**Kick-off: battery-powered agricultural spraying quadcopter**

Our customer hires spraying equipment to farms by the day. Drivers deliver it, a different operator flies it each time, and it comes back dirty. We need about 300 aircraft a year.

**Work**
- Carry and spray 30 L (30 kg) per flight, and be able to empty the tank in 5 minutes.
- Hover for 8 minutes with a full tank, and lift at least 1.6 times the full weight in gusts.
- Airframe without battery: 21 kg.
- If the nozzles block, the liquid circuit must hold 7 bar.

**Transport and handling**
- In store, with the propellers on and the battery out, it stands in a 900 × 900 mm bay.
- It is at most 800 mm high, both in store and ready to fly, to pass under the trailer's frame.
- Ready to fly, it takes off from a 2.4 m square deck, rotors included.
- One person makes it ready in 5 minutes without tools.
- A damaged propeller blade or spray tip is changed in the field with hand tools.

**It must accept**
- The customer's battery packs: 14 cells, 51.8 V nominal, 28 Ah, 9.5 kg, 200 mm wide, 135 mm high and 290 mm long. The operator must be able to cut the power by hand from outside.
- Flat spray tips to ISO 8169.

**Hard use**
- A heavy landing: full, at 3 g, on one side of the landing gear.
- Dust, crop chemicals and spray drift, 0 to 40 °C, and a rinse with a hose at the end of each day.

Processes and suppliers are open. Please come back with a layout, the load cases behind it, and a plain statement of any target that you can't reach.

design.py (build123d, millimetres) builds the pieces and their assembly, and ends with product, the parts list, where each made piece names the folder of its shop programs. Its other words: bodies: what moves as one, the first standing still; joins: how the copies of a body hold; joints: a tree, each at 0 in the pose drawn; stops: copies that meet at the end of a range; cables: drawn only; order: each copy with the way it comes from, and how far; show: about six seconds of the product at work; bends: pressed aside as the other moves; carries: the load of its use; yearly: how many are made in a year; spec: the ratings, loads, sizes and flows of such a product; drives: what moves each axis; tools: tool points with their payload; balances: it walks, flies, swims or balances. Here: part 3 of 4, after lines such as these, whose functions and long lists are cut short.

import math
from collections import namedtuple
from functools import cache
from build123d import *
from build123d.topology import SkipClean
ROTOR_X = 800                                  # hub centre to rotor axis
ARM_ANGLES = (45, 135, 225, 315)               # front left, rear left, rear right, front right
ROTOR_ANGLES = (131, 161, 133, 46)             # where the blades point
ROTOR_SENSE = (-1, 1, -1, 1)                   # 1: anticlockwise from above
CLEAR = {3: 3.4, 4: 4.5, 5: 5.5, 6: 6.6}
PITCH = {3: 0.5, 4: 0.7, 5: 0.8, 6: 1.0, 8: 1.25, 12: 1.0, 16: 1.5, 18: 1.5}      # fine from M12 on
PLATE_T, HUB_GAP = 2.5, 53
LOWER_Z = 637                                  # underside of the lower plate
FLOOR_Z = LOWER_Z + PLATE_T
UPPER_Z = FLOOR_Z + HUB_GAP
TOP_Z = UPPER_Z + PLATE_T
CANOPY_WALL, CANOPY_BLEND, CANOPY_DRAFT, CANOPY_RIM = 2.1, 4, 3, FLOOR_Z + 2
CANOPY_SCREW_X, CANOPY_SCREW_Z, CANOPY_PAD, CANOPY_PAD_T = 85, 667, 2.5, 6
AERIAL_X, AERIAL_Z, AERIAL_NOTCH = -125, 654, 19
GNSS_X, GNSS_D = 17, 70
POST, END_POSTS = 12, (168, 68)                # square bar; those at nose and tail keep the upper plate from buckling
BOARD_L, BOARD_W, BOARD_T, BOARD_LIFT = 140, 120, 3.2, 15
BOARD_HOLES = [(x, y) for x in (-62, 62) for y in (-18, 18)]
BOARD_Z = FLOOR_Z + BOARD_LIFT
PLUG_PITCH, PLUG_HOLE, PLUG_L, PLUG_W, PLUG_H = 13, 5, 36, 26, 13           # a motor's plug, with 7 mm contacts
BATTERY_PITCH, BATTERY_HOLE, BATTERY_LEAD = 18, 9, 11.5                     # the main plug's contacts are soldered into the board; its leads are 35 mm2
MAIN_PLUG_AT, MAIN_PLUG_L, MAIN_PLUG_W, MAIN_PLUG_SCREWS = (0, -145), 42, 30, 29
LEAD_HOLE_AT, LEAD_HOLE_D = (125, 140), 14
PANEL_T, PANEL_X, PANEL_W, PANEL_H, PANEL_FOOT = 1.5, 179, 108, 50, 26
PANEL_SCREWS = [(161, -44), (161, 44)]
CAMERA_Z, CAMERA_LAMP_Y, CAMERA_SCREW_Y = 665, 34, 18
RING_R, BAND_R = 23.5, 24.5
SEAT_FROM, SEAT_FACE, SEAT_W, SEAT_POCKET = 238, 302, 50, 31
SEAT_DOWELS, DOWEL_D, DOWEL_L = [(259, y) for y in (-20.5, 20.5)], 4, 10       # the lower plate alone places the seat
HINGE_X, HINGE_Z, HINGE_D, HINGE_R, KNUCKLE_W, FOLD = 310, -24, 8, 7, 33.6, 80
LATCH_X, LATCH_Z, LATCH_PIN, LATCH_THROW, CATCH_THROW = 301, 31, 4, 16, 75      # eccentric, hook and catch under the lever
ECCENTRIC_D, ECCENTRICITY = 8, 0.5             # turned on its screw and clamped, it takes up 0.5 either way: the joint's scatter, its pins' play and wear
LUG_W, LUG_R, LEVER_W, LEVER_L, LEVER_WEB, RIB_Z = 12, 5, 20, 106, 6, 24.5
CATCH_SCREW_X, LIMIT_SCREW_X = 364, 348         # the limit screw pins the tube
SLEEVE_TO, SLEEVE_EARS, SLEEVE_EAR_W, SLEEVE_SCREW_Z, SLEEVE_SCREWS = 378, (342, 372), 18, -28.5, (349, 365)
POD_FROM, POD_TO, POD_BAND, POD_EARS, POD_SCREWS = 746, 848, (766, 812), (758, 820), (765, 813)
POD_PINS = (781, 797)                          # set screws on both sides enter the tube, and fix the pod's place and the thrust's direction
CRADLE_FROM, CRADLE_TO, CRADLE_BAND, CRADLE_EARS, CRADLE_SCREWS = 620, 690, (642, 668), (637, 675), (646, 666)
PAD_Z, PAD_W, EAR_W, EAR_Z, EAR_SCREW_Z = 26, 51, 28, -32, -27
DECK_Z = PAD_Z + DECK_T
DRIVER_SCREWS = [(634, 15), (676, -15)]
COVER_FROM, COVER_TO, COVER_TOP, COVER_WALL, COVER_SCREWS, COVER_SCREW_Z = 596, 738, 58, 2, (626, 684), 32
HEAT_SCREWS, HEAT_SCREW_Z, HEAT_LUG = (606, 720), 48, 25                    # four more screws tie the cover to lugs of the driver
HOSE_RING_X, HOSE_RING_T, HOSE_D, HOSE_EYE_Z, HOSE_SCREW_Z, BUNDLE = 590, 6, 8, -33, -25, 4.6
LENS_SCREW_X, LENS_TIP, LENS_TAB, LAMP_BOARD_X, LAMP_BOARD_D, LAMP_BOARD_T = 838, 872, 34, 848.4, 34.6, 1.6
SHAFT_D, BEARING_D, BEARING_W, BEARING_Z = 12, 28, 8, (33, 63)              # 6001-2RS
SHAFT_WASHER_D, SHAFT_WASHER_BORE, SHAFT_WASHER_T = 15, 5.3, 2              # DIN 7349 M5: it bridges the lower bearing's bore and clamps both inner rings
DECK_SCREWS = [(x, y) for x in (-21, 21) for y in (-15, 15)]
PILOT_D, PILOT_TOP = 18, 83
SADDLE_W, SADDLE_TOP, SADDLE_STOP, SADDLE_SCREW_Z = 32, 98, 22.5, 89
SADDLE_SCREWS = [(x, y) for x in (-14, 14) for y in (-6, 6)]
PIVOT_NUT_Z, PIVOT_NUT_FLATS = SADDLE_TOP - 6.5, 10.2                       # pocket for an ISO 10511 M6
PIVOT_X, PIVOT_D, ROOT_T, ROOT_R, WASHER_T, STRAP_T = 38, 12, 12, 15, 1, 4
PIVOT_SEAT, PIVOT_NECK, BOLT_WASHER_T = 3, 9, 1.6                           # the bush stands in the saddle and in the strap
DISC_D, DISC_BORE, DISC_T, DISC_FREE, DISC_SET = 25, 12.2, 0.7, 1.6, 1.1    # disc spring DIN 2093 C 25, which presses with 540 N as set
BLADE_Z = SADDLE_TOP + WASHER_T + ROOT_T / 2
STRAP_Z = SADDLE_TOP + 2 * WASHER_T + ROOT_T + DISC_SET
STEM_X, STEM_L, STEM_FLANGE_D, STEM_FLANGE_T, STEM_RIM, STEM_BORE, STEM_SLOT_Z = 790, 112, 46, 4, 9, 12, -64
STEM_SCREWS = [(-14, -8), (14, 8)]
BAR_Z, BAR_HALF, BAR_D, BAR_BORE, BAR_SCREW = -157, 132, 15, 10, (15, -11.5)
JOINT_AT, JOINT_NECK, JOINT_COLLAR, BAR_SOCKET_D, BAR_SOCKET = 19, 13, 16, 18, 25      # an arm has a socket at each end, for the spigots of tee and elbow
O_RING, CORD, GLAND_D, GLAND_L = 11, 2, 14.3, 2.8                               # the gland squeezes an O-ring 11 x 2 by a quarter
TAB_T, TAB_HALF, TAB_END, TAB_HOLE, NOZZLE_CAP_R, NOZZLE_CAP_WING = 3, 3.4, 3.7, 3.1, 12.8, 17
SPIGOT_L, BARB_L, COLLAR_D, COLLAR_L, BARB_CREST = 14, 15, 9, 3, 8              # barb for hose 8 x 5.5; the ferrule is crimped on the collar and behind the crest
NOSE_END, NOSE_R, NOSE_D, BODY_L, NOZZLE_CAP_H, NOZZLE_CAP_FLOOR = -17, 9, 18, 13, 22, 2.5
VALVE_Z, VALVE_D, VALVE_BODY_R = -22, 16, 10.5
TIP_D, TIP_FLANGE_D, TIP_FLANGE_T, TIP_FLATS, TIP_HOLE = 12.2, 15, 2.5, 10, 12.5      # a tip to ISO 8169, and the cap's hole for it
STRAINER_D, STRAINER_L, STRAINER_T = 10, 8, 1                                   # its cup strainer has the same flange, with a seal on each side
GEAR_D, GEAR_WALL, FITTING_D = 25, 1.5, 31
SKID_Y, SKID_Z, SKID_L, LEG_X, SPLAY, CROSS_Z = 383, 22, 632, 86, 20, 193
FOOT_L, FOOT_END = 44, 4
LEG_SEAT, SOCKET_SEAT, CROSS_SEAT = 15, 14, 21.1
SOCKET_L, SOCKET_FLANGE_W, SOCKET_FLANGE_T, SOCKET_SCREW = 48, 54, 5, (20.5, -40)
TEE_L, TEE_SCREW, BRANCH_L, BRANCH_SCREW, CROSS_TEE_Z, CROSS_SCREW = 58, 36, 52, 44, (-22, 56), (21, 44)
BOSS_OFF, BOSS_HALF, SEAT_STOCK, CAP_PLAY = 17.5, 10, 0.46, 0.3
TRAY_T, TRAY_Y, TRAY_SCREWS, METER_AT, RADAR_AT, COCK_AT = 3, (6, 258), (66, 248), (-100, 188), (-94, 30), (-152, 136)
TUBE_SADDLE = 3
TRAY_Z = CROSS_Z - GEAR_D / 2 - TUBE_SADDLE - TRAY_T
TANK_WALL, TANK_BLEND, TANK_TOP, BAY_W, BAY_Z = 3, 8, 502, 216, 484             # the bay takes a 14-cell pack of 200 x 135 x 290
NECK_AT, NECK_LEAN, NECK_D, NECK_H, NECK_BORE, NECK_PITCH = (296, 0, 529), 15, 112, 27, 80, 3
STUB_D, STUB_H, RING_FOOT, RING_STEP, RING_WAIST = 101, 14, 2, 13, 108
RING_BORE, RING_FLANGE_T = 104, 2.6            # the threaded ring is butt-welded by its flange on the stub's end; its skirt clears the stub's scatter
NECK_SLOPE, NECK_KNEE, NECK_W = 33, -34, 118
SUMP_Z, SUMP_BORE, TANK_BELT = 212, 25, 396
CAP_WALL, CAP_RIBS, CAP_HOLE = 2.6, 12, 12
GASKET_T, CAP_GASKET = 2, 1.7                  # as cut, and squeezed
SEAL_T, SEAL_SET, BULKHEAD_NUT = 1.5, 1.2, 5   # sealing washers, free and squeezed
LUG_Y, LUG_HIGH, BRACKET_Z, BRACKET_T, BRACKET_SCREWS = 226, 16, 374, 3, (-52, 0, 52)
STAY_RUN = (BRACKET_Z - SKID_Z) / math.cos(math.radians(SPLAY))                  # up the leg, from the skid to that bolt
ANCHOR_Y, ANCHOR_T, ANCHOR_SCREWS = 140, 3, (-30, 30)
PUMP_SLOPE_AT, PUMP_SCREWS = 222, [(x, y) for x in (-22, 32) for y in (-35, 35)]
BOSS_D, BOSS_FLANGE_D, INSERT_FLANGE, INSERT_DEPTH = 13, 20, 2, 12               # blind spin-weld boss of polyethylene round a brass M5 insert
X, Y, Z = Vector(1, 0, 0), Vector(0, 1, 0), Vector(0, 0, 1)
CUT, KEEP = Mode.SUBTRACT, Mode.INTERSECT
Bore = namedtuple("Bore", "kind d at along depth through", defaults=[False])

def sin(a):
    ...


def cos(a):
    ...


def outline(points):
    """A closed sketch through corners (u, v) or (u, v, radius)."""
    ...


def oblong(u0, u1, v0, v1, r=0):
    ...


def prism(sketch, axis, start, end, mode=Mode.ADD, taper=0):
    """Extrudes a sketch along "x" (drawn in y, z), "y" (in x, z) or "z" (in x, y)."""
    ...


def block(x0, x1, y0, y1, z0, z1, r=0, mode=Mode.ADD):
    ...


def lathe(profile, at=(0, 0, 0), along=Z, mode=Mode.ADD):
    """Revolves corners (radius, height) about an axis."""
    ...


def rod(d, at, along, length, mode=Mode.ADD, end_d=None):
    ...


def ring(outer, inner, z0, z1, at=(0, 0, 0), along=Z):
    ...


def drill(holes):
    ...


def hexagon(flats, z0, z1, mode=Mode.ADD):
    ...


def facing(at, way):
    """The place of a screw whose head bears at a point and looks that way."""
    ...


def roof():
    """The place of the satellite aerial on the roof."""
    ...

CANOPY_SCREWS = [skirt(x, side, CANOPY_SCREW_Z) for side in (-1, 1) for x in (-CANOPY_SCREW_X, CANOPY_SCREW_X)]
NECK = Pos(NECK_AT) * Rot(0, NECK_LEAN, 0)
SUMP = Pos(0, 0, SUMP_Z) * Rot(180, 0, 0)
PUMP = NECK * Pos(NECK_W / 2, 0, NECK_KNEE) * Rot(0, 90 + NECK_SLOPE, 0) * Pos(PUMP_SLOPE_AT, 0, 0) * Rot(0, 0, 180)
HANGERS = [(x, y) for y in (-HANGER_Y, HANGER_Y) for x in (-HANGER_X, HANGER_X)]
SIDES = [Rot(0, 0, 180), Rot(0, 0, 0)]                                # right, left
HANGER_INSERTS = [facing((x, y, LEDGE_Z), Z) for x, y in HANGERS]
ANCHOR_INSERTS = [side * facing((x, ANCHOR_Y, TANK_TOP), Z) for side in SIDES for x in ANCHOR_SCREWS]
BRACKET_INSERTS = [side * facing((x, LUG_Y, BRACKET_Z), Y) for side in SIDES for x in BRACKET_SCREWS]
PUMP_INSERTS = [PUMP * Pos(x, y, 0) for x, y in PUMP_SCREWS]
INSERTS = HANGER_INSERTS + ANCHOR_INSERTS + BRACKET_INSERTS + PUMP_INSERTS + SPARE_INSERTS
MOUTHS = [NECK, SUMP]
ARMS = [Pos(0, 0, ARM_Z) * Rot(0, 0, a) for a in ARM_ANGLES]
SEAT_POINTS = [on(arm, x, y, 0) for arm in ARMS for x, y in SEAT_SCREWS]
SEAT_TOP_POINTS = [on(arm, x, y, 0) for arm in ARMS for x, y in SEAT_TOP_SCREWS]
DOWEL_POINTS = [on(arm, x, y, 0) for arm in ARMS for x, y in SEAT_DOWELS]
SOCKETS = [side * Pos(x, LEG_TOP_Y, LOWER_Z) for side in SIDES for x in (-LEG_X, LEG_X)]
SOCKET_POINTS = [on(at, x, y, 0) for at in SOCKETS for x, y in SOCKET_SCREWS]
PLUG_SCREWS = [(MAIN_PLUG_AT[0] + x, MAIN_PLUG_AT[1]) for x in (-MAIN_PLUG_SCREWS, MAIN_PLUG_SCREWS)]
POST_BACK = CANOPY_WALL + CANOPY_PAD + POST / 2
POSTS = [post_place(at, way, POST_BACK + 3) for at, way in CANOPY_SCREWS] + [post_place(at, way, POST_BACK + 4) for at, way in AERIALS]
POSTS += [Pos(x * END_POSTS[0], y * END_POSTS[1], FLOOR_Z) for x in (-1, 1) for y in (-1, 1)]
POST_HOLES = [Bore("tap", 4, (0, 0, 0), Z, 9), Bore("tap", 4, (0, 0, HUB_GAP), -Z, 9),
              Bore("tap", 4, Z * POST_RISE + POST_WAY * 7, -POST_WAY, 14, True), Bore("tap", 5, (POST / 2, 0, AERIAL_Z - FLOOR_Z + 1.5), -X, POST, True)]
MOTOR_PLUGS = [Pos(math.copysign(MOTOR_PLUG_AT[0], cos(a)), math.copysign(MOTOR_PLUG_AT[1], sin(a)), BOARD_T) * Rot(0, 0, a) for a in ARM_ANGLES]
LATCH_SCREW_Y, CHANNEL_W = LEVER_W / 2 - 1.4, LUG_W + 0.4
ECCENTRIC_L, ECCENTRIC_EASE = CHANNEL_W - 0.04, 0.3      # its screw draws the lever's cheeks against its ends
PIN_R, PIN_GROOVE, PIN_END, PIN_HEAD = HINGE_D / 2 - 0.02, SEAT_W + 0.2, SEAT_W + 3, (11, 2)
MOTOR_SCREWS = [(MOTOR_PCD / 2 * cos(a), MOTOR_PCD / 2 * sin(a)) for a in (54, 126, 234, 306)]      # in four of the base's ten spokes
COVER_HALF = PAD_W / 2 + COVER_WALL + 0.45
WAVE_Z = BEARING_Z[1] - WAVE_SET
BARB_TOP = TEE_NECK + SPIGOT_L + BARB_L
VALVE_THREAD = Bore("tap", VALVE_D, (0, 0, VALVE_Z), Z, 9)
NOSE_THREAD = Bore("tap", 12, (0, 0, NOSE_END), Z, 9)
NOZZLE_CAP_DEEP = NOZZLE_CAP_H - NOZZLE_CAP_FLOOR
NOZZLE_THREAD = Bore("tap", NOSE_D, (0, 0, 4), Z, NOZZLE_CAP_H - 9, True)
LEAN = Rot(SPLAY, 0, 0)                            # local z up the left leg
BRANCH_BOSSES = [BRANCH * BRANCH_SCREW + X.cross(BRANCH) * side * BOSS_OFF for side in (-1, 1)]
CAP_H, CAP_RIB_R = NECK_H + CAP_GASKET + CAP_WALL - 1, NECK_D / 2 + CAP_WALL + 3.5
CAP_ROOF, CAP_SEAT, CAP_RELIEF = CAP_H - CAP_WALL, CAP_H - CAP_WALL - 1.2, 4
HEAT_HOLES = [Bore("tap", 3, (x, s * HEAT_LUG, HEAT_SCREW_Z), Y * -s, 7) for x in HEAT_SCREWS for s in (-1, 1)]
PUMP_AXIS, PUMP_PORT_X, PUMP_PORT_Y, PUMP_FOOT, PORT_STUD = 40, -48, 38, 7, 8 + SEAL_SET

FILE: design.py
@cache
def make_pump():
    """x runs up the tank's slope, z away from it."""
    with BuildPart() as pump:
        prism(outline([(-32, -48, 8), (42, -48, 8), (42, 48, 8), (-32, 48, 8)]), "z", PUMP_FOOT - 3, PUMP_FOOT)
        for x, y in PUMP_SCREWS:
            rod(12, (x, y, INSERT_FLANGE), Z, PUMP_FOOT - INSERT_FLANGE)
        block(-20, 34, -14, 14, PUMP_FOOT, 20)
        lathe([(0, -24), (28, -24), (28, 33), (27.2, 33), (27.2, 34), (28, 34), (28, 48, 5), (9, 48), (9, 52), (0, 52)], (0, 0, PUMP_AXIS), X)      # with the seam of its end cap
        prism(oblong(-30, 30, PUMP_AXIS - 30, PUMP_AXIS + 32, 14), "x", -62, -28)
        rod(50, (-30, 0, PUMP_AXIS), X, 8)
        prism(oblong(-21, 21, PUMP_AXIS - 16, PUMP_AXIS + 22, 4), "x", -84, -62)       # pressure switch
        block(36, 48, -4, 4, PUMP_AXIS + 24, PUMP_AXIS + 34, 2)
        block(-14, -4, -4, 4, PUMP_AXIS + 24, PUMP_AXIS + 34, 2)
        for x, spots in ((-62, [(y, z) for y in (-24.5, 24.5) for z in (-18, 20)]), (-84, [(y, z) for y in (-16, 16) for z in (-11, 17)])):      # the screws of head and switch
            add([lathe([(0, 0), (2.8, 0), (2.8, 2, 1.5), (1.2, 2), (1.2, 0.8), (0, 0.8)], (x, y, PUMP_AXIS + z), -X, Mode.PRIVATE) for y, z in spots])
        rod(22, (PUMP_PORT_X, -PUMP_PORT_Y, PUMP_AXIS), Y, 2 * PUMP_PORT_Y)
        rod(12, (PUMP_PORT_X, -PUMP_PORT_Y, PUMP_AXIS), Y, 2 * PUMP_PORT_Y, CUT)
        lathe([(0, -38), (19, -38), (19, -26), (4.03, -26), (4.03, -18), (17.5, -18), (17.5, 36), (4.03, 36), (4.03, 53), (0, 53)], (0, 0, PUMP_AXIS), X, CUT)
        drill([Bore("drill", CLEAR[5], (x, y, INSERT_FLANGE), Z, PUMP_FOOT, True) for x, y in PUMP_SCREWS])
    return pump.part


@cache
def make_pump_rotor():
    """Armature, shaft and wobble plate"""
    with BuildPart() as rotor:
        lathe([(0, -34), (16, -34), (16, -26.1), (4, -26.1), (4, -17.9), (8, -17.9), (8, -12), (17, -12), (17, 26), (7, 26), (7, 35.9), (4, 35.9), (4, 51), (0, 51)], (0, 0, PUMP_AXIS), X)
    return rotor.part


@cache
def make_pump_union():
    with BuildPart() as union:
        hexagon(20, 42, 53)
        lathe([(0, -PORT_STUD), (6, -PORT_STUD), (6, 0), (12, 0), (12, 26, 1.5), (8, 26), (8, 55), (10, 55), (10, 60, 1), (0, 60)])
        lathe([(0, -PORT_STUD), (4, -PORT_STUD), (4, 46), (6.1, 46), (6.1, 60), (0, 60)], mode=CUT)
    return union.part


SPLITTER_PORTS = [(x, y) for x in (-6, 6) for y in (-6, 6)]


@cache
def make_hose_splitter():
    with BuildPart() as splitter:
        lathe([(4, -PORT_STUD), (6, -PORT_STUD), (6, 0), (12, 0), (12, 26, 1.5), (8, 26), (8, 28), (9.5, 28), (9.5, 31), (8, 31), (8, 40), (4, 40)])
        block(-12, 12, -12, 12, 40, 49, 6)
        for x, y in SPLITTER_PORTS:
            lathe([(0, 41), (7.5, 41, 1), (7.5, 57), (5.4, 57), (5.4, 60), (6.5, 60), (6.5, 62), (0, 62)], (x, y, 0))
        block(-9, 9, -9, 9, 42, 48, 4, CUT)
        rod(8, (0, 0, 39), Z, 4, CUT)
        drill([Bore("flat", HOSE_D + 0.2, (x, y, 62), -Z, 15) for x, y in SPLITTER_PORTS])
    return splitter.part


# ================================================================ bought: spray parts
@cache
def make_nozzle_tip():
    """A spanner on its flats holds the fan across the line of flight while the cap is tightened."""
    with BuildPart() as tip:
        lathe([(3, 0), (TIP_FLANGE_D / 2, 0), (TIP_FLANGE_D / 2, TIP_FLANGE_T), (TIP_D / 2, TIP_FLANGE_T), (TIP_D / 2, 10, 2), (0.6, 10), (0.6, 8), (3, 6)])
        block(-7, 7, -0.7, 0.7, 8.6, 11, mode=CUT)
        for side in (-1, 1):
            block(-7, 7, *sorted((side * TIP_FLATS / 2, side * 7)), 5.5, 11, mode=CUT)
    return tip.part


BODY_STUD, VALVE_STUD = 8.2, 9

@cache
def make_nozzle_body():
    bore, floor = STRAINER_D / 2 + 0.3, BODY_L - STRAINER_L - 1
    with BuildPart() as body:
        lathe([(4, -BODY_STUD), (6, -BODY_STUD), (6, 0), (NOSE_D / 2, 0), (NOSE_D / 2, BODY_L - 1), (8, BODY_L - 0.5), (8, BODY_L), (bore, BODY_L), (bore, floor), (4, floor)])
    return body.part


def cage(profile, windows, wide, z0, z1):
    """A strainer's frame."""
    lathe(profile)
    add([prism(Rot(0, 0, 360 / windows * k) * oblong(2, 60, -wide / 2, wide / 2), "z", z0, z1, Mode.PRIVATE) for k in range(windows)], mode=CUT)


@cache
def make_tip_strainer():
    """Its cup stands up in the nozzle body, and its windows run on over its end"""
    r, rim = STRAINER_D / 2, TIP_FLANGE_D / 2
    with BuildPart() as strainer:
        cage([(r - 1, STRAINER_T), (rim, STRAINER_T), (rim, 0), (r, 0), (r, -STRAINER_L), (0, -STRAINER_L), (0, 1 - STRAINER_L), (r - 1, 1 - STRAINER_L)], 4, 2.5, -STRAINER_L, -2)
    return strainer.part


@cache
def make_filler_basket():
    """It hangs by its rim in the filler"""
    r = NECK_BORE / 2 - 0.5
    with BuildPart() as basket:
        cage([(r - 1.5, 1.5), (r + 5, 1.5), (r + 5, 0), (r, 0), (r - 4, -36), (0, -36), (0, -34.5), (r - 5.5, -34.5)], 8, 21, -32, -8)
    return basket.part


SUMP_PIPE, SUMP_PIPE_D = 17, 10.6


@cache
def make_sump_strainer():
    """A push fit on the outlet's pipe, in the outlet's frame; it comes out with the cap"""
    foot, r = -BULKHEAD_L - 0.5, SUMP_BORE / 2 - 1.5
    with BuildPart() as strainer:
        cage([(SUMP_PIPE_D / 2, foot), (r, foot), (r, foot - 60), (0, foot - 60), (0, foot - 58.5), (r - 1.5, foot - 58.5), (r - 1.5, foot - 5), (SUMP_PIPE_D / 2, foot - 5)],
             4, 10, foot - 57, foot - 7)
    return strainer.part


@cache
def make_hose_ferrule():
    """As crimped, from the root of the barb"""
    inside = [(COLLAR_D / 2, 0), (COLLAR_D / 2, COLLAR_L), (HOSE_D / 2, COLLAR_L + 0.6), (HOSE_D / 2, BARB_CREST - 1), (COLLAR_D / 2, BARB_CREST), (COLLAR_D / 2, BARB_L - 3)]
    with BuildPart() as ferrule:
        lathe(inside + [(r + 0.5, z) for r, z in inside[::-1]])
    return ferrule.part


@cache
def make_bleed_valve():
    """Opened by its wings, it lets the air out of the bar while the pump primes."""
    with BuildPart() as valve:
        lathe([(6, -VALVE_STUD), (VALVE_D / 2, -VALVE_STUD), (VALVE_D / 2, 0), (12, 0), (12, 13, 2), (8, 13), (8, 21), (4, 21), (4, 25, 2), (0, 25), (0, 4), (6, 4)])
        block(-16, 16, -2, 2, 1, 12, 1)
        block(-2, 2, -12, 12, 13, 21, 1)
        rod(12, (0, 0, 0), Z, 4, CUT)
    return valve.part


@cache
def make_hose_clip():
    with BuildPart() as clip:
        ring(19, 17.4, 0, 9)
        rod(7, (11.8, -9, 4.5), Y, 18)
        rod(17.4, (0, 0, 0), Z, 9, CUT)
    return clip.part


@cache
def make_hose_coupler():
    with BuildPart() as coupler:
        lathe([(4.05, -19), (7, -19), (7, -8), (5.8, -5), (5.8, 5), (7, 8), (7, 19), (4.05, 19)])
    return coupler.part


BULKHEAD_L = SEAL_SET + CAP_WALL + BULKHEAD_NUT + 1.2


@cache
def make_cap_vent():
    with BuildPart() as vent:
        lathe([(1.5, -BULKHEAD_L), (CAP_HOLE / 2, -BULKHEAD_L), (CAP_HOLE / 2, 0), (9, 0), (9, 2, 1), (1.5, 2)])
    return vent.part


@cache
def make_bulkhead_nut():
    with BuildPart() as nut:
        hexagon(17, 0, BULKHEAD_NUT)
        rod(CAP_HOLE, (0, 0, 0), Z, BULKHEAD_NUT, CUT)
    return nut.part


SPOUT_Z = 21


@cache
def make_sump_elbow():
    with BuildPart() as elbow:
        lathe([(0, -SUMP_PIPE), (SUMP_PIPE_D / 2, -SUMP_PIPE), (SUMP_PIPE_D / 2, -BULKHEAD_L), (CAP_HOLE / 2, -BULKHEAD_L), (CAP_HOLE / 2, 0), (14, 0), (14, 4), (9, 4), (9, SPOUT_Z + 9, 5), (0, SPOUT_Z + 9)])
        rod(17, (0, 0, SPOUT_Z), -Y, 34)
        rod(8, (0, 0, -SUMP_PIPE), Z, SUMP_PIPE + SPOUT_Z + 3, CUT)
        rod(12.1, (0, -2, SPOUT_Z), -Y, 32, CUT)
    return elbow.part


METER_DROP = 32


@cache
def make_flow_meter():
    with BuildPart() as meter:
        block(-14, 6, -18, 18, -14, 0, 3)
        rod(38, (-14, 0, -METER_DROP), X, 28)
        rod(18, (0, -40, -METER_DROP), Y, 40)
        rod(18, (0, 0, -METER_DROP), X, 30)
        block(-9, 9, 0, 44, -METER_DROP - 14, -METER_DROP + 6, 3)
        drill([Bore("flat", 12.1, (0, -40, -METER_DROP), Y, 44), Bore("flat", 12.1, (30, 0, -METER_DROP), -X, 33), Bore("flat", 6.1, (-14, 0, -METER_DROP), X, 14)])
        drill([Bore("flat", 3, (-6, y, 0), -Z, 8) for y in (-12, 12)])
    return meter.part


@cache
def make_drain_cock():
    """It hangs from the tray by its feed pipe, with a perforated lever."""
    with BuildPart() as cock:
        lathe([(0, 9), (4, 9), (4, 0), (7, 0), (7, -4), (4.5, -4), (4.5, -58), (7, -58), (7, -70), (0, -70)])
        tilt = Pos(0, -8, -70) * Rot(12, 0, 0)
        with BuildPart(mode=Mode.PRIVATE) as body:
            lathe([(0, 4), (11, 4, 3), (11, -34, 3), (5, -38), (4.5, -72), (2, -88), (0, -88)])
            prism(oblong(15, 30, -76, -4, 2), "x", -1, 1)
            rod(8, (0, 0, -12), Y, 22)
            drill([Bore("drill", 5, (-1, 22.5, z), X, 2, True) for z in (-46, -62)])
            rod(2.5, (0, 0, -88), Z, 88, CUT)
        add(tilt * body.part)
        rod(6.1, (0, 0, 9), -Z, 20, CUT)
    return cock.part


# ================================================================ bought: electrics
@cache
def make_module(long, wide, high):
    """A cased module with a socket strip at each end."""
    with BuildPart() as module:
        block(-long / 2, long / 2, -wide / 2, wide / 2, 0, high, 4)
        chamfer(module.edges().group_by(Axis.Z)[-1], 1.5)
        block(-long / 2 - 3, long / 2 + 3, -wide / 3, wide / 3, 3, high - 4)
    return module.part


@cache
def make_radio():
    with BuildPart() as radio:
        add(make_module(56, 56, 16))
        block(-18, 18, -18, 18, 16, 23, 3)
        lathe([(6, 18), (16.5, 18), (16.5, 23), (6, 23)], mode=CUT)
        add([prism(Rot(0, 0, a) * oblong(5, 17, -1, 1), "z", 18, 22, Mode.PRIVATE) for a in range(0, 360, 45)])
    return radio.part


@cache
def make_gnss_aerial():
    with BuildPart() as dome:
        lathe([(0, -6), (5.8, -6), (5.8, 0), (GNSS_D / 2, 0), (GNSS_D / 2 - 2, 4, 3), (12, 6), (0, 6)])
    return dome.part


AERIAL_OUT = POST_BACK + 4 - POST / 2 + 7


@cache
def make_rod_aerial():
    with BuildPart() as aerial:
        rod(5, (-8, 0, 0), X, 8)
        rod(10, (0, 0, 0), X, AERIAL_OUT + 5)
        rod(9.6, (AERIAL_OUT, 0, 2), Vector(0.1, 0, -1), 126, end_d=8)
    return aerial.part


@cache
def make_camera():
    with BuildPart() as camera:
        prism(oblong(-50, 50, -16, 16, 15.5), "x", 0, 16)
        fillet(camera.edges().group_by(Axis.X)[-1], 2)
        rod(18, (16, 0, 0), X, 3)
        rod(12, (19, 0, 0), -X, 1.5, CUT)
        drill([Bore("flat", 19, (16, y, 0), -X, 3) for y in (-CAMERA_LAMP_Y, CAMERA_LAMP_Y)] + [Bore("flat", 3, (0, y, 0), X, 8) for y in (-CAMERA_SCREW_Y, CAMERA_SCREW_Y)])
    return camera.part


@cache
def make_camera_lamp():
    with BuildPart() as lamp:
        lathe([(0, 0), (9.5, 0), (9.5, 3.5), (5, 5.5, 8), (0, 5.5)], along=X)
    return lamp.part


MAIN_PLUG_HOLES = [Bore("tap", 4, (x, 0, PLATE_T), Z, 10) for x in (-MAIN_PLUG_SCREWS, MAIN_PLUG_SCREWS)]


@cache
def make_main_plug():
    """From the lower plate's underside. Its flange stands between plate and board, and takes the pull of the battery's leads."""
    long, wide, top = MAIN_PLUG_L / 2, MAIN_PLUG_W / 2, PLATE_T + BOARD_LIFT
    with BuildPart() as plug:
        block(-MAIN_PLUG_SCREWS - 6, MAIN_PLUG_SCREWS + 6, -wide - 2, wide + 2, PLATE_T, top, 5)
        block(-long, long, -wide, wide, -48, PLATE_T, 4)
        block(2 - long, long, 1 - wide, wide - 1, -68, -48, 5)
        for side in (-1, 1):
            rod(BATTERY_HOLE - 0.2, (side * BATTERY_PITCH / 2, 0, top), Z, BOARD_T + 1.5)
        drill(MAIN_PLUG_HOLES)
    return plug.part


@cache
def make_battery_plug():
    with BuildPart() as plug:
        block(0, 9, -15, 15, -20, 20, 2)
        block(9, 20, -14, 14, -8, 14, 3)
    return plug.part


@cache
def make_motor_plug():
    half = PLUG_W / 2
    with BuildPart() as plug:
        prism(outline([(-half, 0), (half, 0), (half, PLUG_H - 4), (half - 4, PLUG_H), (-half, PLUG_H)]), "x", -6, PLUG_L - 6)
        block(11, 13, -half, half, PLUG_H - 1, PLUG_H, mode=CUT)
    return plug.part


PUMP_PLUG_HALF, PUMP_RELIEF = 19, 14


@cache
def make_pump_plug():
    half = [(4.6, PUMP_PLUG_HALF), (6, PUMP_PLUG_HALF - 2), (6, 7), (7.5, 6)]
    with BuildPart() as plug:
        lathe([(0, PUMP_PLUG_HALF), *half, *[(r, -z) for r, z in half[::-1]], (0, -PUMP_PLUG_HALF)])
    return plug.part


@cache
def make_grommet():
    with BuildPart() as grommet:
        r = LEAD_HOLE_D / 2
        lathe([(r, -2), (r + 2, -2), (r + 2.7, 0), (r + 2, 0), (r + 2, PLATE_T), (r + 4, PLATE_T), (r + 4, PLATE_T + 2), (r, PLATE_T + 2)])
    return grommet.part


@cache
def make_side_sensor():
    with BuildPart() as sensor:
        prism(oblong(-20, 20, -13, 13, 3), "y", 0, 56)
        lathe([(0, 56), (6, 56), (6, 62), (13, 62), (11, 70, 3), (0, 72)], along=Y)
    return sensor.part


# ================================================================ where each copy stands
MOTORS = [arm * Pos(ROTOR_X, 0, 0) for arm in ARMS]
ROTORS = [motor * Rot(0, 0, turn - a) for motor, turn, a in zip(MOTORS, ROTOR_ANGLES, ARM_ANGLES)]
PIVOTS = [rotor * Rot(0, 0, a) * Pos(PIVOT_X, 0, 0) for rotor in ROTORS for a in (0, 180)]
LEVERS = [arm * Pos(LATCH_X, 0, LATCH_Z) for arm in ARMS]
STEMS = [arm * Pos(STEM_X, 0, EAR_Z) for arm in ARMS]
BARS = [arm * Pos(STEM_X, 0, BAR_Z) for arm in ARMS]
HALF_BARS = [bar * Rot(0, 0, a) for bar in BARS for a in (0, 180)]
ELBOWS = [half * Pos(0, BAR_HALF, 0) for half in HALF_BARS]
BRANCHES = [end for half, elbow in zip(HALF_BARS, ELBOWS) for end in (half, elbow * Rot(0, 0, 180))]      # each spigot points along its +y
BAR_SCREWS = [(side * y, BAR_SCREW[1]) for side in (-1, 1) for y in (BAR_SCREW[0], BAR_HALF - BAR_SCREW[0])]
NOSES = [elbow * facing((0, 0, NOSE_END), -Z) for elbow in ELBOWS]
STRAINER_AT = 2 * SEAL_SET + BODY_L                # down from the nose
TIP_AT = STRAINER_AT + STRAINER_T + SEAL_SET
LEGS = [side * Pos(x, SKID_Y, SKID_Z) * LEAN for side in SIDES for x in (-LEG_X, LEG_X)]
CROSS_TEES = [leg * Pos(0, 0, (CROSS_Z - SKID_Z) / cos(SPLAY)) for leg in LEGS]
SKIDS = [side * Pos(0, SKID_Y, SKID_Z) * LEAN for side in SIDES]
SOCKET_BOLTS = [socket * LEAN * Plane((0, -SOCKET_SCREW[0], SOCKET_SCREW[1]), x_dir=Z, z_dir=X * side).location for socket, side in zip(SOCKETS, (-1, 1, -1, 1))]
STAYS = [leg * Plane((0, 0, STAY_RUN), x_dir=Y, z_dir=X * side).location for leg, side in zip(LEGS, (-1, 1, -1, 1))]      # z points away from the bracket
BOARD = Pos(0, 0, BOARD_Z)
PANEL = Pos(PANEL_X, 0, FLOOR_Z)
CAMERA = Pos(PANEL_X, 0, CAMERA_Z)
PUMP_PORTS = [PUMP * facing((PUMP_PORT_X, -PUMP_PORT_Y, PUMP_AXIS), -Y), PUMP * Pos(PUMP_PORT_X, PUMP_PORT_Y, PUMP_AXIS) * Rot(0, NECK_SLOPE + NECK_LEAN, 0) * Rot(-90, 0, 0)]
FLAT = Plane.YZ.location                           # stands a flat piece across the arm
SQUEEZED = Pos(0, 0, (SEAL_SET - SEAL_T) / 2)       # a sealing washer on its face
COUPLER_AT, COUPLER_WAY = (735, 0, -64), Vector(cos(30), 0, -sin(30))
TIES = [(213, -176, 375), (221, -174, 467)]
PUMP_PLUG_AT, PUMP_PLUG_WAY, LEG_TIES = Vector(228, 169, 440), Vector(4, -5.5, -7.5).normalized(), (532, 592)      # the ties are so far up the rear right leg
MODULES = {"Flight controller": (-3, 0), "Radio": (120, 0), "Power module": (-126, 0), "CAN hub": (105, 72), "Pump driver": (105, -72), "Regulator": (-105, 70)}


def each(frames, *places):
    return [frame * place for frame in frames for place in places]


def up(x, y, z):
    return Pos(x, y, z)


def down(x, y, z):
    return facing((x, y, z), -Z)


def hub_screws(seats, z, way):
    return [facing((p.X, p.Y, z), way) for p in seats + [at.position for at in POSTS]]


PLACES = {
    "Lower plate": [up(0, 0, LOWER_Z)], "Upper plate": [up(0, 0, UPPER_Z)], "Canopy": [Location()], "Tank": [Location()],
    "Lower dowel": [up(p.X, p.Y, LOWER_Z) for p in DOWEL_POINTS],
    "Side seal": each(SIDES, up(0, 0, FLOOR_Z)), "End seal": each(SIDES, up(0, 0, FLOOR_Z)),
    "Hub post": POSTS, "Lower screw": hub_screws(SEAT_POINTS, LOWER_Z, -Z), "Upper screw": hub_screws(SEAT_TOP_POINTS, TOP_Z, Z),
    "Canopy pad": [facing(at - way * (CANOPY_WALL + CANOPY_PAD_T), way) for at, way in CANOPY_SCREWS],
    "Canopy washer": [facing(at, way) for at, way in CANOPY_SCREWS], "Canopy screw": [facing(at + way, way) for at, way in CANOPY_SCREWS],
    "Satellite aerial": [roof()], "Rod aerial": [post * Pos(POST / 2, 0, AERIAL_Z - FLOOR_Z + 1.5) * Rot(lean, 0, 0) for post, lean in zip(POSTS[4:], (-10, 10))],
    "Camera panel": [PANEL], "Camera": [CAMERA], "Camera lamp": [CAMERA * Pos(13, y, 0) for y in (-CAMERA_LAMP_Y, CAMERA_LAMP_Y)],
    "Camera screw": [CAMERA * facing((-PANEL_T, y, 0), -X) for y in (-CAMERA_SCREW_Y, CAMERA_SCREW_Y)],
    "Panel screw": [down(x, y, LOWER_Z) for x, y in PANEL_SCREWS], "Panel nut": [up(x, y, FLOOR_Z + PANEL_T) for x, y in PANEL_SCREWS],
    "Power board": [BOARD], "Motor plug": each([BOARD], *MOTOR_PLUGS), "Board post": [up(x, y, FLOOR_Z) for x, y in BOARD_HOLES],
    "Spacer screw": [down(x, y, LOWER_Z) for x, y in BOARD_HOLES], "Board screw": [up(x, y, BOARD_Z + BOARD_T) for x, y in BOARD_HOLES],
    "Main plug": [up(*MAIN_PLUG_AT, LOWER_Z)], "Plug screw": [down(x, y, LOWER_Z) for x, y in PLUG_SCREWS],
    "Battery plug": [up(-80, MAIN_PLUG_AT[1], 538)], "Grommet": [up(*LEAD_HOLE_AT, LOWER_Z)],
    "Pump plug": [facing(PUMP_PLUG_AT, PUMP_PLUG_WAY)],
    **{name: [up(*at, TOP_Z)] for name, at in MODULES.items()},

    "Arm seat": ARMS, "Arm sleeve": ARMS, "Arm tube": ARMS, "Slot trim": ARMS, "Latch lever": LEVERS,
    "Hinge pin": each(ARMS, facing((HINGE_X, SEAT_W / 2, HINGE_Z), -Y)), "Hinge bush": each(ARMS, facing((HINGE_X, -15, HINGE_Z), Y)),
    "Hinge clip": each(ARMS, Plane((HINGE_X, SEAT_W / 2 - PIN_GROOVE - 0.02, HINGE_Z), x_dir=Z, z_dir=-Y).location),
    "Latch pivot": each(LEVERS, facing((0, -LEVER_W / 2, 0), Y)), "Latch eccentric": each(LEVERS, Plane((LATCH_THROW, -ECCENTRIC_L / 2, 0), x_dir=Z, z_dir=Y).location),
    "Latch screw": each(LEVERS, facing((LATCH_THROW, LATCH_SCREW_Y, ECCENTRICITY), Y)), "Latch nut": each(LEVERS, facing((LATCH_THROW, -LEVER_W / 2, ECCENTRICITY), -Y)),
    "Catch pin": each(LEVERS, facing((CATCH_THROW, -LEVER_W / 2, 0), Y)), "Latch catch": each(LEVERS, Pos(CATCH_THROW, 0, 0)),
    "Catch screw": each(ARMS, up(CATCH_SCREW_X, 0, RIB_Z + 0.5)), "Limit screw": each(ARMS, up(LIMIT_SCREW_X, 0, RIB_Z)),
    "Sleeve screw": each(ARMS, *[facing((x, SLEEVE_EAR_W / 2, SLEEVE_SCREW_Z), Y) for x in SLEEVE_SCREWS]),
    "Pod clamp": ARMS, "Driver cradle": ARMS, "Motor driver": ARMS, "Driver cover": ARMS, "Lamp lens": ARMS, "Pod deck": each(ARMS, up(0, 0, PAD_Z)),
    "Pod screw": each(ARMS, *[facing((x, EAR_W / 2, EAR_SCREW_Z), Y) for x in CRADLE_SCREWS + POD_SCREWS]),
    "Pod pin": each(ARMS, *[facing((x, s * (BAND_R - 0.3), 0), Y * s) for s in (-1, 1) for x in POD_PINS]),
    "Deck screw": each(MOTORS, *[up(x, y, DECK_Z) for x, y in DECK_SCREWS]), "Heat pad": ARMS,
    "Driver screw": each(ARMS, *[up(x, y, DECK_Z + 3) for x, y in DRIVER_SCREWS]),
    "Cover screw": each(ARMS, *[facing((x, s * (COVER_HALF - 0.1), COVER_SCREW_Z), Y * s) for s in (-1, 1) for x in COVER_SCREWS]),
    "Heat screw": each(ARMS, *[facing((x, s * (COVER_HALF - 0.6), HEAT_SCREW_Z), Y * s) for s in (-1, 1) for x in HEAT_SCREWS]),
    "Lamp board": each(ARMS, facing((LAMP_BOARD_X, 0, 0), X)), "Lens screw": each(ARMS, *[facing((LENS_SCREW_X, s * RING_R, 0), Y * s) for s in (-1, 1)]),
    "Hose ring": each(ARMS, Pos(HOSE_RING_X, 0, 0) * FLAT), "Ring screw": each(ARMS, facing((HOSE_RING_X + HOSE_RING_T / 2, 7, HOSE_SCREW_Z), Y)),

    "Motor base": MOTORS, "Stator": MOTORS, "Winding": MOTORS, "Motor screw": each(MOTORS, *[down(x, y, PAD_Z) for x, y in MOTOR_SCREWS]),
    "Bearing outer": each(MOTORS, *[up(0, 0, z) for z in BEARING_Z]), "Bearing inner": each(MOTORS, *[up(0, 0, z) for z in BEARING_Z]),
    "Bearing spring": each(MOTORS, up(0, 0, WAVE_Z - 0.2)),
    "Bearing spacer": each(ROTORS, up(0, 0, BEARING_Z[0] + BEARING_W)), "Motor shaft": each(ROTORS, down(0, 0, PILOT_TOP)), "Motor bell": ROTORS, "Magnet ring": ROTORS,
    "Shaft washer": each(ROTORS, down(0, 0, BEARING_Z[0])), "Shaft screw": each(ROTORS, down(0, 0, BEARING_Z[0] - SHAFT_WASHER_T)),
    "Blade saddle": ROTORS, "Saddle screw": each(ROTORS, *[up(x, y, SADDLE_SCREW_Z) for x, y in SADDLE_SCREWS]), "Blade strap": each(ROTORS, up(0, 0, STRAP_Z)),
    "Blade bush": each(PIVOTS, up(0, 0, SADDLE_TOP - PIVOT_SEAT)), "Blade washer": each(PIVOTS, up(0, 0, SADDLE_TOP), up(0, 0, BLADE_Z + ROOT_T / 2)),
    "Blade spring": each(PIVOTS, up(0, 0, STRAP_Z - (DISC_SET + DISC_FREE) / 2)), "Bolt washer": each(PIVOTS, up(0, 0, STRAP_Z + STRAP_T)),
    "Blade bolt": each(PIVOTS, up(0, 0, STRAP_Z + STRAP_T + BOLT_WASHER_T)), "Blade nut": each(PIVOTS, up(0, 0, PIVOT_NUT_Z) * Rot(180, 0, 0)),
    "Clockwise blade": each(PIVOTS[0:2] + PIVOTS[4:6], up(0, 0, BLADE_Z)), "Anticlockwise blade": each(PIVOTS[2:4] + PIVOTS[6:8], up(0, 0, BLADE_Z)),

    "Nozzle stem": STEMS, "Stem screw": each(STEMS, *[down(x, y, -STEM_FLANGE_T) for x, y in STEM_SCREWS]), "Hose clip": each(STEMS, up(0, 0, 1.5 - STEM_L) * Rot(0, 0, 180)),
    "Spray tee": BARS, "Bleed valve": each(BARS, down(0, 0, VALVE_Z - SEAL_SET)), "Valve seal": each(BARS, down(0, 0, VALVE_Z) * SQUEEZED),
    "Spray arm": each(HALF_BARS, up(0, BAR_HALF / 2, 0)), "Nozzle elbow": ELBOWS, "Arm seal": each(BRANCHES, facing((0, JOINT_AT + GLAND_L / 2, 0), Y)),
    "Bar screw": each(BARS, *[facing((TAB_T, *at), X) for at in BAR_SCREWS]), "Bar nut": each(BARS, *[facing((-TAB_T, *at), -X) for at in BAR_SCREWS]),
    "Body seal": each(NOSES, SQUEEZED), "Nozzle body": each(NOSES, up(0, 0, SEAL_SET)),
    "Tip seal": each(NOSES, *[up(0, 0, run - SEAL_SET) * SQUEEZED for run in (STRAINER_AT, TIP_AT)]), "Tip strainer": each(NOSES, up(0, 0, STRAINER_AT)),
    "Nozzle tip": each(NOSES, up(0, 0, TIP_AT)), "Nozzle cap": each(NOSES, up(0, 0, TIP_AT + TIP_FLANGE_T - NOZZLE_CAP_DEEP)),
    "Hose coupler": each(ARMS, facing(COUPLER_AT, COUPLER_WAY)), "Hose ferrule": each(BARS, up(0, 0, BARB_TOP - BARB_L)),

    "Leg socket": SOCKETS, "Socket screw": [up(p.X, p.Y, FLOOR_Z) for p in SOCKET_POINTS],
    "Leg screw": [at * Pos(0, 0, 7) for at in SOCKET_BOLTS], "Leg nut": [at * Rot(180, 0, 0) * Pos(0, 0, 7) for at in SOCKET_BOLTS],
    "Leg": each(LEGS, up(0, 0, LEG_SEAT)), "Skid": SKIDS, "Skid tee": LEGS, "Cross tee": CROSS_TEES, "Branch cap": CROSS_TEES,
    "Skid clamp screw": each(LEGS, facing((-BOSS_OFF, -BOSS_HALF, TEE_SCREW), -Y)), "Skid screw": each(LEGS, facing((0, FITTING_D / 2 + 1, 0), Y)),
    "Branch screw": each(CROSS_TEES, *[facing(at + X * BOSS_HALF, X) for at in BRANCH_BOSSES]), "Cross tee screw": each(CROSS_TEES, facing((CROSS_SCREW[0], 5.52, CROSS_SCREW[1]), Y)),
    "Cross tee nut": each(CROSS_TEES, facing((CROSS_SCREW[0], -5.52, CROSS_SCREW[1]), -Y)),
    "Front cross tube": [up(LEG_X, 0, CROSS_Z)], "Rear cross tube": [up(-LEG_X, 0, CROSS_Z)],
    "Foot": each(SKIDS, *[facing((s * (SKID_L / 2 + FOOT_END), 0, 0), X * -s) for s in (-1, 1)]),
    "Meter tray": [up(0, 0, TRAY_Z)], "Tray screw": [down(-LEG_X, y, TRAY_Z) for y in TRAY_SCREWS], "Flow meter": [up(*METER_AT, TRAY_Z)],
    "Tube saddle": [up(-LEG_X, y, CROSS_Z) * Rot(0, turn, 0) for turn in (180, 0) for y in TRAY_SCREWS], "Tray nut": [up(-LEG_X, y, CROSS_Z + GEAR_D / 2 + TUBE_SADDLE) for y in TRAY_SCREWS],
    "Meter screw": [up(METER_AT[0] - 6, METER_AT[1] + y, TRAY_Z + TRAY_T) for y in (-12, 12)],
    "Terrain radar": [down(*RADAR_AT, TRAY_Z)], "Drain cock": [up(*COCK_AT, TRAY_Z)], "Cock nut": [up(*COCK_AT, TRAY_Z + TRAY_T)],

    "Tank insert": INSERTS, "Tank boss": INSERTS, "Neck ring": MOUTHS, "Tank cap": each(MOUTHS, up(0, 0, 1)), "Cap gasket": each(MOUTHS, up(0, 0, NECK_H + (CAP_GASKET - GASKET_T) / 2)),
    "Cap vent": [NECK * up(0, 0, CAP_H + 1 + SEAL_SET)], "Sump elbow": [SUMP * up(0, 0, CAP_H + 1 + SEAL_SET)],
    "Filler basket": [NECK * up(0, 0, STUB_H + RING_FLANGE_T)], "Sump strainer": [SUMP * up(0, 0, CAP_H + 1 + SEAL_SET)], "Battery strap": [Location()],
    "Bulkhead seal": each(MOUTHS, up(0, 0, CAP_H + 1) * SQUEEZED), "Bulkhead nut": each(MOUTHS, down(0, 0, CAP_ROOF + 1)),
    "Tank hanger": each(HANGER_INSERTS, up(0, 0, INSERT_FLANGE)), "Hanger stud": each(HANGER_INSERTS, up(0, 0, 13.5)), "Hanger screw": [up(x, y, FLOOR_Z) for x, y in HANGERS],
    "Side bracket": each(SIDES, up(0, LUG_Y + INSERT_FLANGE, BRACKET_Z)), "Bracket screw": each(BRACKET_INSERTS, up(0, 0, INSERT_FLANGE + BRACKET_T)),
    "Strap anchor": each(SIDES, up(0, ANCHOR_Y, TANK_TOP + INSERT_FLANGE)), "Anchor screw": each(ANCHOR_INSERTS, up(0, 0, INSERT_FLANGE + ANCHOR_T)),
    "Leg saddle": each(STAYS, Rot(0, 180, 0), Rot(0, 0, 0)), "Stay screw": each(STAYS, up(0, 0, GEAR_D / 2 + TUBE_SADDLE)),
    "Stay nut": each(STAYS, down(0, 0, -GEAR_D / 2 - TUBE_SADDLE - BRACKET_T)),
    "Side sensor": [up(26, LUG_Y + INSERT_FLANGE + BRACKET_T, BRACKET_Z)],
    "Pump": [PUMP], "Pump rotor": [PUMP], "Pump screw": each(PUMP_INSERTS, up(0, 0, PUMP_FOOT)),
    "Pump seal": each(PUMP_PORTS, SQUEEZED), "Pump union": [PUMP_PORTS[0] * up(0, 0, SEAL_SET)], "Hose splitter": [PUMP_PORTS[1] * up(0, 0, SEAL_SET)],
}


def named(piece, *picks):
    """The names of a piece's copies: all, or those with these numbers."""
    return [f"{piece}-{n}" for n in picks or range(1, len(PLACES[piece]) + 1)]


def at_arm(k, *pieces):
    """The copies of these pieces that belong to arm k."""
    return [name for piece in pieces for name in named(piece)[k * len(PLACES[piece]) // 4:(k + 1) * len(PLACES[piece]) // 4]]


def blades(k):
    return named("Anticlockwise blade" if ROTOR_SENSE[k] > 0 else "Clockwise blade")[k // 2 * 2:k // 2 * 2 + 2]


def place_of(copy):
    piece, number = copy.rsplit("-", 1)
    return PLACES[piece][int(number) - 1]


def xyz(vector):
    return [round(v, 4) for v in vector]


# ================================================================ what the pieces are
def made(folder, material, finish, **more):
    return {"folder": folder, "material": material, "finish": finish, **more}


def bought(name, finish=None, grams=None, **more):
    return {"bought": name, **({"finish": finish} if finish else {}), **({"grams": grams} if grams else {}), **more}


def thread(male, d, start, end, pitch=None):
    return {"male": male, "d": d, "pitch": pitch or PITCH[d], "from": xyz(Vector(start)), "to": xyz(Vector(end))}

def tapped(holes):
    return [thread(False, h.d, h.at, Vector(h.at) + h.along * h.depth) for h in holes if h.kind == "tap"]


ALLOY, SHEET, DIE_CAST, NYLON = "aluminium 6061-T6", "aluminium 5052-H32", "aluminium A380", "PA6-GF30"
ANODISED, BLACK, WHITE, STEEL, DARK_STEEL = "#1d1d20 anodised", "#1b1b1d plastic", "#e6e4e0 plastic", "stainless steel", "blackened steel"
MILKY, LIME = "#d9d6d2 plastic", "#b4e060 plastic"
MOTOR = "brushless outrunner set 111 x 21, 36 slots 42 poles, 86 rpm/V, 52 V 5500 W, rated 8 N m"
PUMP_UNIT = "brushless motor 48 V 100 W with diaphragm pump head, 8 L/min at 3 bar, and pressure switch at 7 bar"
BLADE = "folding propeller blade 41 x 13.5 inch, {}, carbon-filled nylon, solid root with 12 mm eye, of a balanced and proof-spun pair"
TANK_BOSS = "blind spin-weld boss, HDPE, flange 20, with moulded-in brass insert M5"
CAMERA_UNIT = "camera 1080p 120 deg with two lamps 12 V 6 W"

SEALS = {"Bulkhead seal": (18, 12), "Valve seal": (21, 16), "Body seal": (16, 12), "Tip seal": (TIP_FLANGE_D, 10.5), "Pump seal": (18, 12)}

PIECES = {
    "Lower plate": made("lower_plate", ALLOY, ANODISED), "Upper plate": made("upper_plate", ALLOY, ANODISED),
    "Hub post": made("hub_post", ALLOY, ANODISED, threads=tapped(POST_HOLES)), "Canopy": made("canopy", "ASA", "#e3c22e plastic"),
    "Canopy pad": made("canopy_pad", "rubber EPDM", "black rubber"), "Camera panel": made("camera_panel", SHEET, ANODISED),
    "Side seal": made("side_seal", "foam", "black rubber"), "End seal": made("end_seal", "foam", "black rubber"),      # closed-cell EPDM
    "Power board": made("power_board", "FR4", "#15181a plastic"), "Lamp board": made("lamp_board", "FR4", "#e8e8dc plastic"),
    "Arm seat": made("arm_seat", ALLOY, ANODISED), "Arm sleeve": made("arm_sleeve", ALLOY, ANODISED), "Latch lever": made("latch_lever", ALLOY, ANODISED),
    "Hinge pin": made("hinge_pin", "stainless steel 420", STEEL), "Latch eccentric": made("latch_eccentric", "stainless steel 303", STEEL),
    "Pod clamp": made("pod_clamp", ALLOY, ANODISED), "Driver cradle": made("driver_cradle", ALLOY, ANODISED), "Pod deck": made("pod_deck", ALLOY, ANODISED),
    "Driver cover": made("driver_cover", DIE_CAST, "#1b1b1d paint"), "Lamp lens": made("lamp_lens", "PC", "clear"), "Hose ring": made("hose_ring", "acetal (POM)", BLACK),
    "Motor base": made("motor_base", ALLOY, ANODISED), "Motor bell": made("motor_bell", ALLOY, ANODISED),
    "Motor shaft": made("motor_shaft", "stainless steel 303", STEEL), "Bearing spacer": made("bearing_spacer", ALLOY, "aluminium"),
    "Blade saddle": made("blade_saddle", ALLOY, ANODISED), "Blade strap": made("blade_strap", ALLOY, ANODISED), "Blade bush": made("blade_bush", "stainless steel 303", STEEL),
    "Nozzle stem": made("nozzle_stem", NYLON, BLACK),
    "Spray tee": made("spray_tee", NYLON, BLACK, threads=tapped([VALVE_THREAD])), "Spray arm": made("spray_arm", NYLON, BLACK),
    "Nozzle elbow": made("nozzle_elbow", NYLON, BLACK, threads=tapped([NOSE_THREAD])),
    "Nozzle cap": made("nozzle_cap", "acetal (POM)", "#23238c plastic", threads=tapped([NOZZLE_THREAD])),
    "Leg socket": made("leg_socket", ALLOY, ANODISED), "Leg": made("leg", ALLOY, ANODISED), "Skid": made("skid", ALLOY, ANODISED),
    "Front cross tube": made("front_cross_tube", ALLOY, ANODISED), "Rear cross tube": made("rear_cross_tube", ALLOY, ANODISED),
    "Skid tee": made("skid_tee", NYLON, BLACK), "Cross tee": made("cross_tee", NYLON, BLACK), "Branch cap": made("branch_cap", NYLON, BLACK),
    "Foot": made("foot", "rubber EPDM", "black rubber"),
    "Meter tray": made("meter_tray", ALLOY, ANODISED),
    "Tank": made("tank", "HDPE", MILKY), "Neck ring": made("neck_ring", "HDPE", MILKY, threads=[thread(True, NECK_D, (0, 0, RING_STEP), (0, 0, NECK_H), NECK_PITCH)]),
    "Tank cap": made("tank_cap", "PP", LIME, threads=[thread(False, NECK_D, (0, 0, 4), (0, 0, CAP_SEAT - CAP_RELIEF), NECK_PITCH)]),
    "Cap gasket": made("cap_gasket", "rubber FKM", "black rubber"), "Tank hanger": made("tank_hanger", ALLOY, "aluminium"),
    "Side bracket": made("side_bracket", SHEET, ANODISED), "Strap anchor": made("strap_anchor", ALLOY, ANODISED),

    "Arm tube": bought("carbon fibre tube 40 h9 x 36 x 510, T700, ground, slotted and drilled by its supplier", "#202022 plastic", 186, material="carbon fibre"),
    "Clockwise blade": bought(BLADE.format("clockwise"), "#343436 plastic", 120, material="carbon-filled nylon"),
    "Anticlockwise blade": bought(BLADE.format("anticlockwise"), "#343436 plastic", 120, material="carbon-filled nylon"),
    "Blade spring": bought("disc spring DIN 2093 C 25 x 12.2 x 0.7, 1.6 high, 540 N at 1.1", STEEL, 2, material="stainless spring steel 301", flexible=True),
    "Bearing spring": bought("wave spring for a 28 mm bearing, 3 high, 70 N at 2", STEEL, 0.5, material="stainless spring steel 301", flexible=True),
    "Bolt washer": bought("ISO7089 M6", STEEL),
    "Lower dowel": bought(f"ISO2338 {DOWEL_D}x{DOWEL_L}", STEEL),
    "Heat pad": bought("self-adhesive thermal gap pad 44 x 37 x 1.5, 6 W/m K", "#8f9aa8 rubber", 7, material="silicone"),
    "Hose ferrule": bought("crimp ferrule for 8 mm hose", STEEL, 1.5, material="stainless steel 304"),
    "Tip strainer": bought("cup strainer 10 x 8 with 15 mm flange, 50 mesh", "#2a4fb0 plastic", 0.5, material="PP"),
    "Sump strainer": bought("suction strainer 22 x 60, 50 mesh", WHITE, 6, material="PP"),
    "Filler basket": bought("filler basket for an 80 mm neck, 30 mesh", WHITE, 18, material="PP"),
    "Battery strap": bought("hook-and-loop battery strap 25 x 2 x 800, 1 kN", "#161618 plastic", 26, material="fabric"),
    "Slot trim": bought("edge trim for 2 mm, 115 long", "black rubber", 1, material="rubber EPDM"),
    "Stator": bought(MOTOR, "steel", 467), "Winding": bought(MOTOR, "copper", 230), "Magnet ring": bought(MOTOR, "#1d1d20 paint", 260),
    "Motor driver": bought("potted field-oriented motor controller 120 A 60.9 V, PWM and CAN", "#3a3d40 plastic", 190, threads=tapped(HEAT_HOLES)),
    "Bearing outer": bought("BEARING 6001"), "Bearing inner": bought("BEARING 6001"),
    "Hinge bush": bought("wrapped bronze bush 8 x 10 x 30", "bronze", 7, material="phosphor bronze"), "Hinge clip": bought("DIN6799 5", STEEL),
    "Latch pivot": bought("ISO2338 4x20", STEEL), "Catch pin": bought("ISO2338 4x20", STEEL),
    "Latch catch": bought("spring clip for a 4 mm rod", DARK_STEEL, 1.5, material="stainless spring steel 301", flexible=True),
    "Blade washer": bought("PTFE thrust washer 12.2 x 28 x 1", BLACK, 1, material="PTFE"),
    "Shaft washer": bought("DIN7349 M5 washer, 200 HV", STEEL, 2.4, material="stainless steel 304"), "Canopy washer": bought("DIN9021 M4 washer", STEEL, 1, material="stainless steel 304"),
    "Arm seal": bought(f"ORING {O_RING}x{CORD}", "black rubber", material="rubber FKM"),
    "Nozzle tip": bought("flat spray tip 110-025 to ISO 8169, 1 L/min at 3 bar", BLACK, 2, material="acetal (POM)"),
    "Nozzle body": bought("nozzle body M12x1 to M18x1.5 with anti-drip check, 0.7 bar", BLACK, 4, material="PA6",
                          threads=[thread(True, 12, (0, 0, 0), (0, 0, -BODY_STUD)), thread(True, NOSE_D, (0, 0, 0), (0, 0, BODY_L - 1))]),
    "Bleed valve": bought("hand bleed valve M16x1.5", BLACK, 12, material="PA6", threads=[thread(True, VALVE_D, (0, 0, 0), (0, 0, -VALVE_STUD))]),
    "Hose clip": bought("worm-drive hose clip 12-20", STEEL, 9, material="stainless steel 304"), "Hose coupler": bought("push-in hose coupler 8 mm", BLACK, 7, material="acetal (POM)"),
    "Pump": bought(PUMP_UNIT, BLACK, 480, threads=[thread(False, 12, (PUMP_PORT_X, s * PUMP_PORT_Y, PUMP_AXIS), (PUMP_PORT_X, s * (PUMP_PORT_Y - 10), PUMP_AXIS), 1) for s in (-1, 1)]),
    "Pump rotor": bought(PUMP_UNIT, "steel", 170),
    "Pump union": bought("push-in union M12x1 to 12 mm hose", WHITE, 22, material="acetal (POM)", threads=[thread(True, 12, (0, 0, 0), (0, 0, -PORT_STUD), 1)]),
    "Hose splitter": bought("push-in manifold M12x1 to four 8 mm hoses", WHITE, 30, material="acetal (POM)", threads=[thread(True, 12, (0, 0, 0), (0, 0, -PORT_STUD), 1)]),
    "Cap vent": bought("umbrella vent valve M12x1, 10 L/min", LIME, 2, material="PP", threads=[thread(True, CAP_HOLE, (0, 0, 0), (0, 0, -BULKHEAD_L))]),
    "Sump elbow": bought("bulkhead elbow M12x1, push-in 12 mm", WHITE, 14, material="PP", threads=[thread(True, CAP_HOLE, (0, 0, 0), (0, 0, -BULKHEAD_L))]),
    "Bulkhead nut": bought("bulkhead nut M12x1", WHITE, 1, material="PP", threads=[thread(False, CAP_HOLE, (0, 0, 0), (0, 0, BULKHEAD_NUT))]),
    **{name: bought(f"sealing washer {inner} x {outer} x {SEAL_T}", "black rubber", 0.4, material="rubber FKM") for name, (outer, inner) in SEALS.items()},
    "Flow meter": bought("turbine flow meter 0.5 to 10 L/min with drain tapping, 5 V", "#a9aca8 plastic", 55, threads=[thread(False, 3, (-6, y, 0), (-6, y, -8)) for y in (-12, 12)]),
    "Drain cock": bought("drain cock with bulkhead pipe M8", "nickel", 90, material="brass CW617N", threads=[thread(True, 8, (0, 0, 0), (0, 0, 9))]),
    "Tank insert": bought(TANK_BOSS, "brass", 4, material="brass C360", threads=[thread(False, 5, (0, 0, INSERT_FLANGE), (0, 0, -INSERT_DEPTH))]),
    "Tank boss": bought(TANK_BOSS, MILKY, 1.6, material="HDPE"),
    "Side sensor": bought("ultrasonic range sensor 5 V", BLACK, 45), "Terrain radar": bought("terrain radar 24 GHz 12 V 2 W", "#3a3d40 plastic", 70),
    "Flight controller": bought("flight controller with gyros and barometer 5 V 3 W", "#2e3136 plastic", 90), "Radio": bought("2.4 GHz radio and video link with fan 12 V 6 W", BLACK, 75),
    "Power module": bought("power module 60 V to 5 V 3 A", BLACK, 40), "CAN hub": bought("CAN hub 12 V", BLACK, 45),
    "Pump driver": bought("potted pump driver 60 V 3 A, 48 V out", BLACK, 55), "Regulator": bought("regulator 60 V to 12 V 5 A", BLACK, 35),
    "Satellite aerial": bought("satellite receiver with compass 5 V", "#3a3a40 plastic", 45),
    "Rod aerial": bought("rod aerial 2.4 GHz with swivel", BLACK, 14, threads=[thread(True, 5, (0, 0, 0), (-8, 0, 0))]),
    "Camera": bought(CAMERA_UNIT, BLACK, 70, threads=[thread(False, 3, (0, y, 0), (8, y, 0)) for y in (-CAMERA_SCREW_Y, CAMERA_SCREW_Y)]),
    "Camera lamp": bought(CAMERA_UNIT, "#f2f0e4 plastic", 2),
    "Main plug": bought("anti-spark board connector with flange, 12 mm contacts, 60 V, 250 A steady, 500 A for 30 s", BLACK, 120, threads=tapped(MAIN_PLUG_HOLES)),
    "Battery plug": bought("keyed battery plug, 12 mm contacts for 35 mm2, 60 V, 250 A steady, 500 A for 30 s", BLACK, 55),
    "Motor plug": bought("keyed plug and shrouded board socket, 7 mm contacts as AS150, 75 A steady, 150 A peak", "#e8b820 plastic", 28),
    "Pump plug": bought("in-line plug and socket, two poles, 60 V 10 A, IP67", BLACK, 10, material="PA6"),
    "Grommet": bought("grommet 14 x 18", "black rubber", 2, material="rubber EPDM"),
    "Board post": bought("nylon spacer M3 x 15", BLACK, 0.4, material="PA6", threads=[thread(False, 3, (0, 0, 0), (0, 0, BOARD_LIFT))]),
    **{name: bought("saddle washer M4 for 25 mm tube", BLACK, 1, material="PA6") for name in ("Tube saddle", "Leg saddle")},
    "Hanger stud": bought("ROD M5x25", STEEL), "Cock nut": bought("ISO4035 M8", STEEL),
    **{name: bought(f"ISO10511 M{d}", STEEL)
       for name, d in (("Panel nut", 3), ("Bar nut", 3), ("Leg nut", 4), ("Cross tee nut", 4), ("Tray nut", 4), ("Stay nut", 4), ("Latch nut", 4))},
    "Blade nut": bought("ISO10511 M6", "zinc steel"),      # class 05 steel in zinc flake, to suit its 12.9 bolt
}
CAP, BUTTON, GRUB, TAPPING = "ISO4762 M{}x{}", "ISO7380 M{}x{}", "ISO4026 M{}x{}", "TAPPING {}x{}"
SCREWS = {
    "Lower screw": (BUTTON, 4, 10), "Upper screw": (BUTTON, 4, 10), "Canopy screw": (BUTTON, 4, 20), "Camera screw": (BUTTON, 3, 8), "Panel screw": (BUTTON, 3, 10),
    "Spacer screw": (BUTTON, 3, 10), "Board screw": (BUTTON, 3, 10), "Plug screw": (BUTTON, 4, 10), "Catch screw": (BUTTON, 3, 4), "Limit screw": (BUTTON, 4, 6),
    "Sleeve screw": (CAP, 4, 18), "Pod screw": (CAP, 4, 25),
    "Driver screw": (CAP, 4, 14), "Cover screw": (BUTTON, 3, 6), "Lens screw": (BUTTON, 3, 6), "Ring screw": (TAPPING, 2.9, 13), "Motor screw": (CAP, 4, 14),
    "Shaft screw": (BUTTON, 5, 12), "Saddle screw": (CAP, 4, 16), "Blade bolt": (CAP, 6, 35), "Stem screw": (CAP, 3, 10), "Bar screw": (BUTTON, 3, 12),
    "Socket screw": (BUTTON, 4, 8), "Leg screw": (CAP, 4, 20), "Skid clamp screw": (TAPPING, 3.9, 19), "Skid screw": (TAPPING, 3.9, 9.5), "Branch screw": (TAPPING, 3.9, 19),
    "Cross tee screw": (CAP, 4, 18), "Tray screw": (BUTTON, 4, 40), "Meter screw": (BUTTON, 3, 10), "Hanger screw": (BUTTON, 5, 16),
    "Bracket screw": (BUTTON, 5, 16), "Anchor screw": (BUTTON, 5, 16), "Pump screw": (CAP, 5, 16), "Deck screw": (CAP, 4, 10),
    "Heat screw": (BUTTON, 3, 8), "Pod pin": (GRUB, 4, 6), "Stay screw": (BUTTON, 4, 40), "Latch screw": (BUTTON, 4, 25),
}
# Screws are A2-70; the hub's lower and upper screws are class 10.9 and the blade bolts 12.9, in zinc flake.
PIECES |= {name: bought(kind.format(d, length), "zinc steel" if name in ("Lower screw", "Upper screw", "Blade bolt") else STEEL) for name, (kind, d, length) in SCREWS.items()}
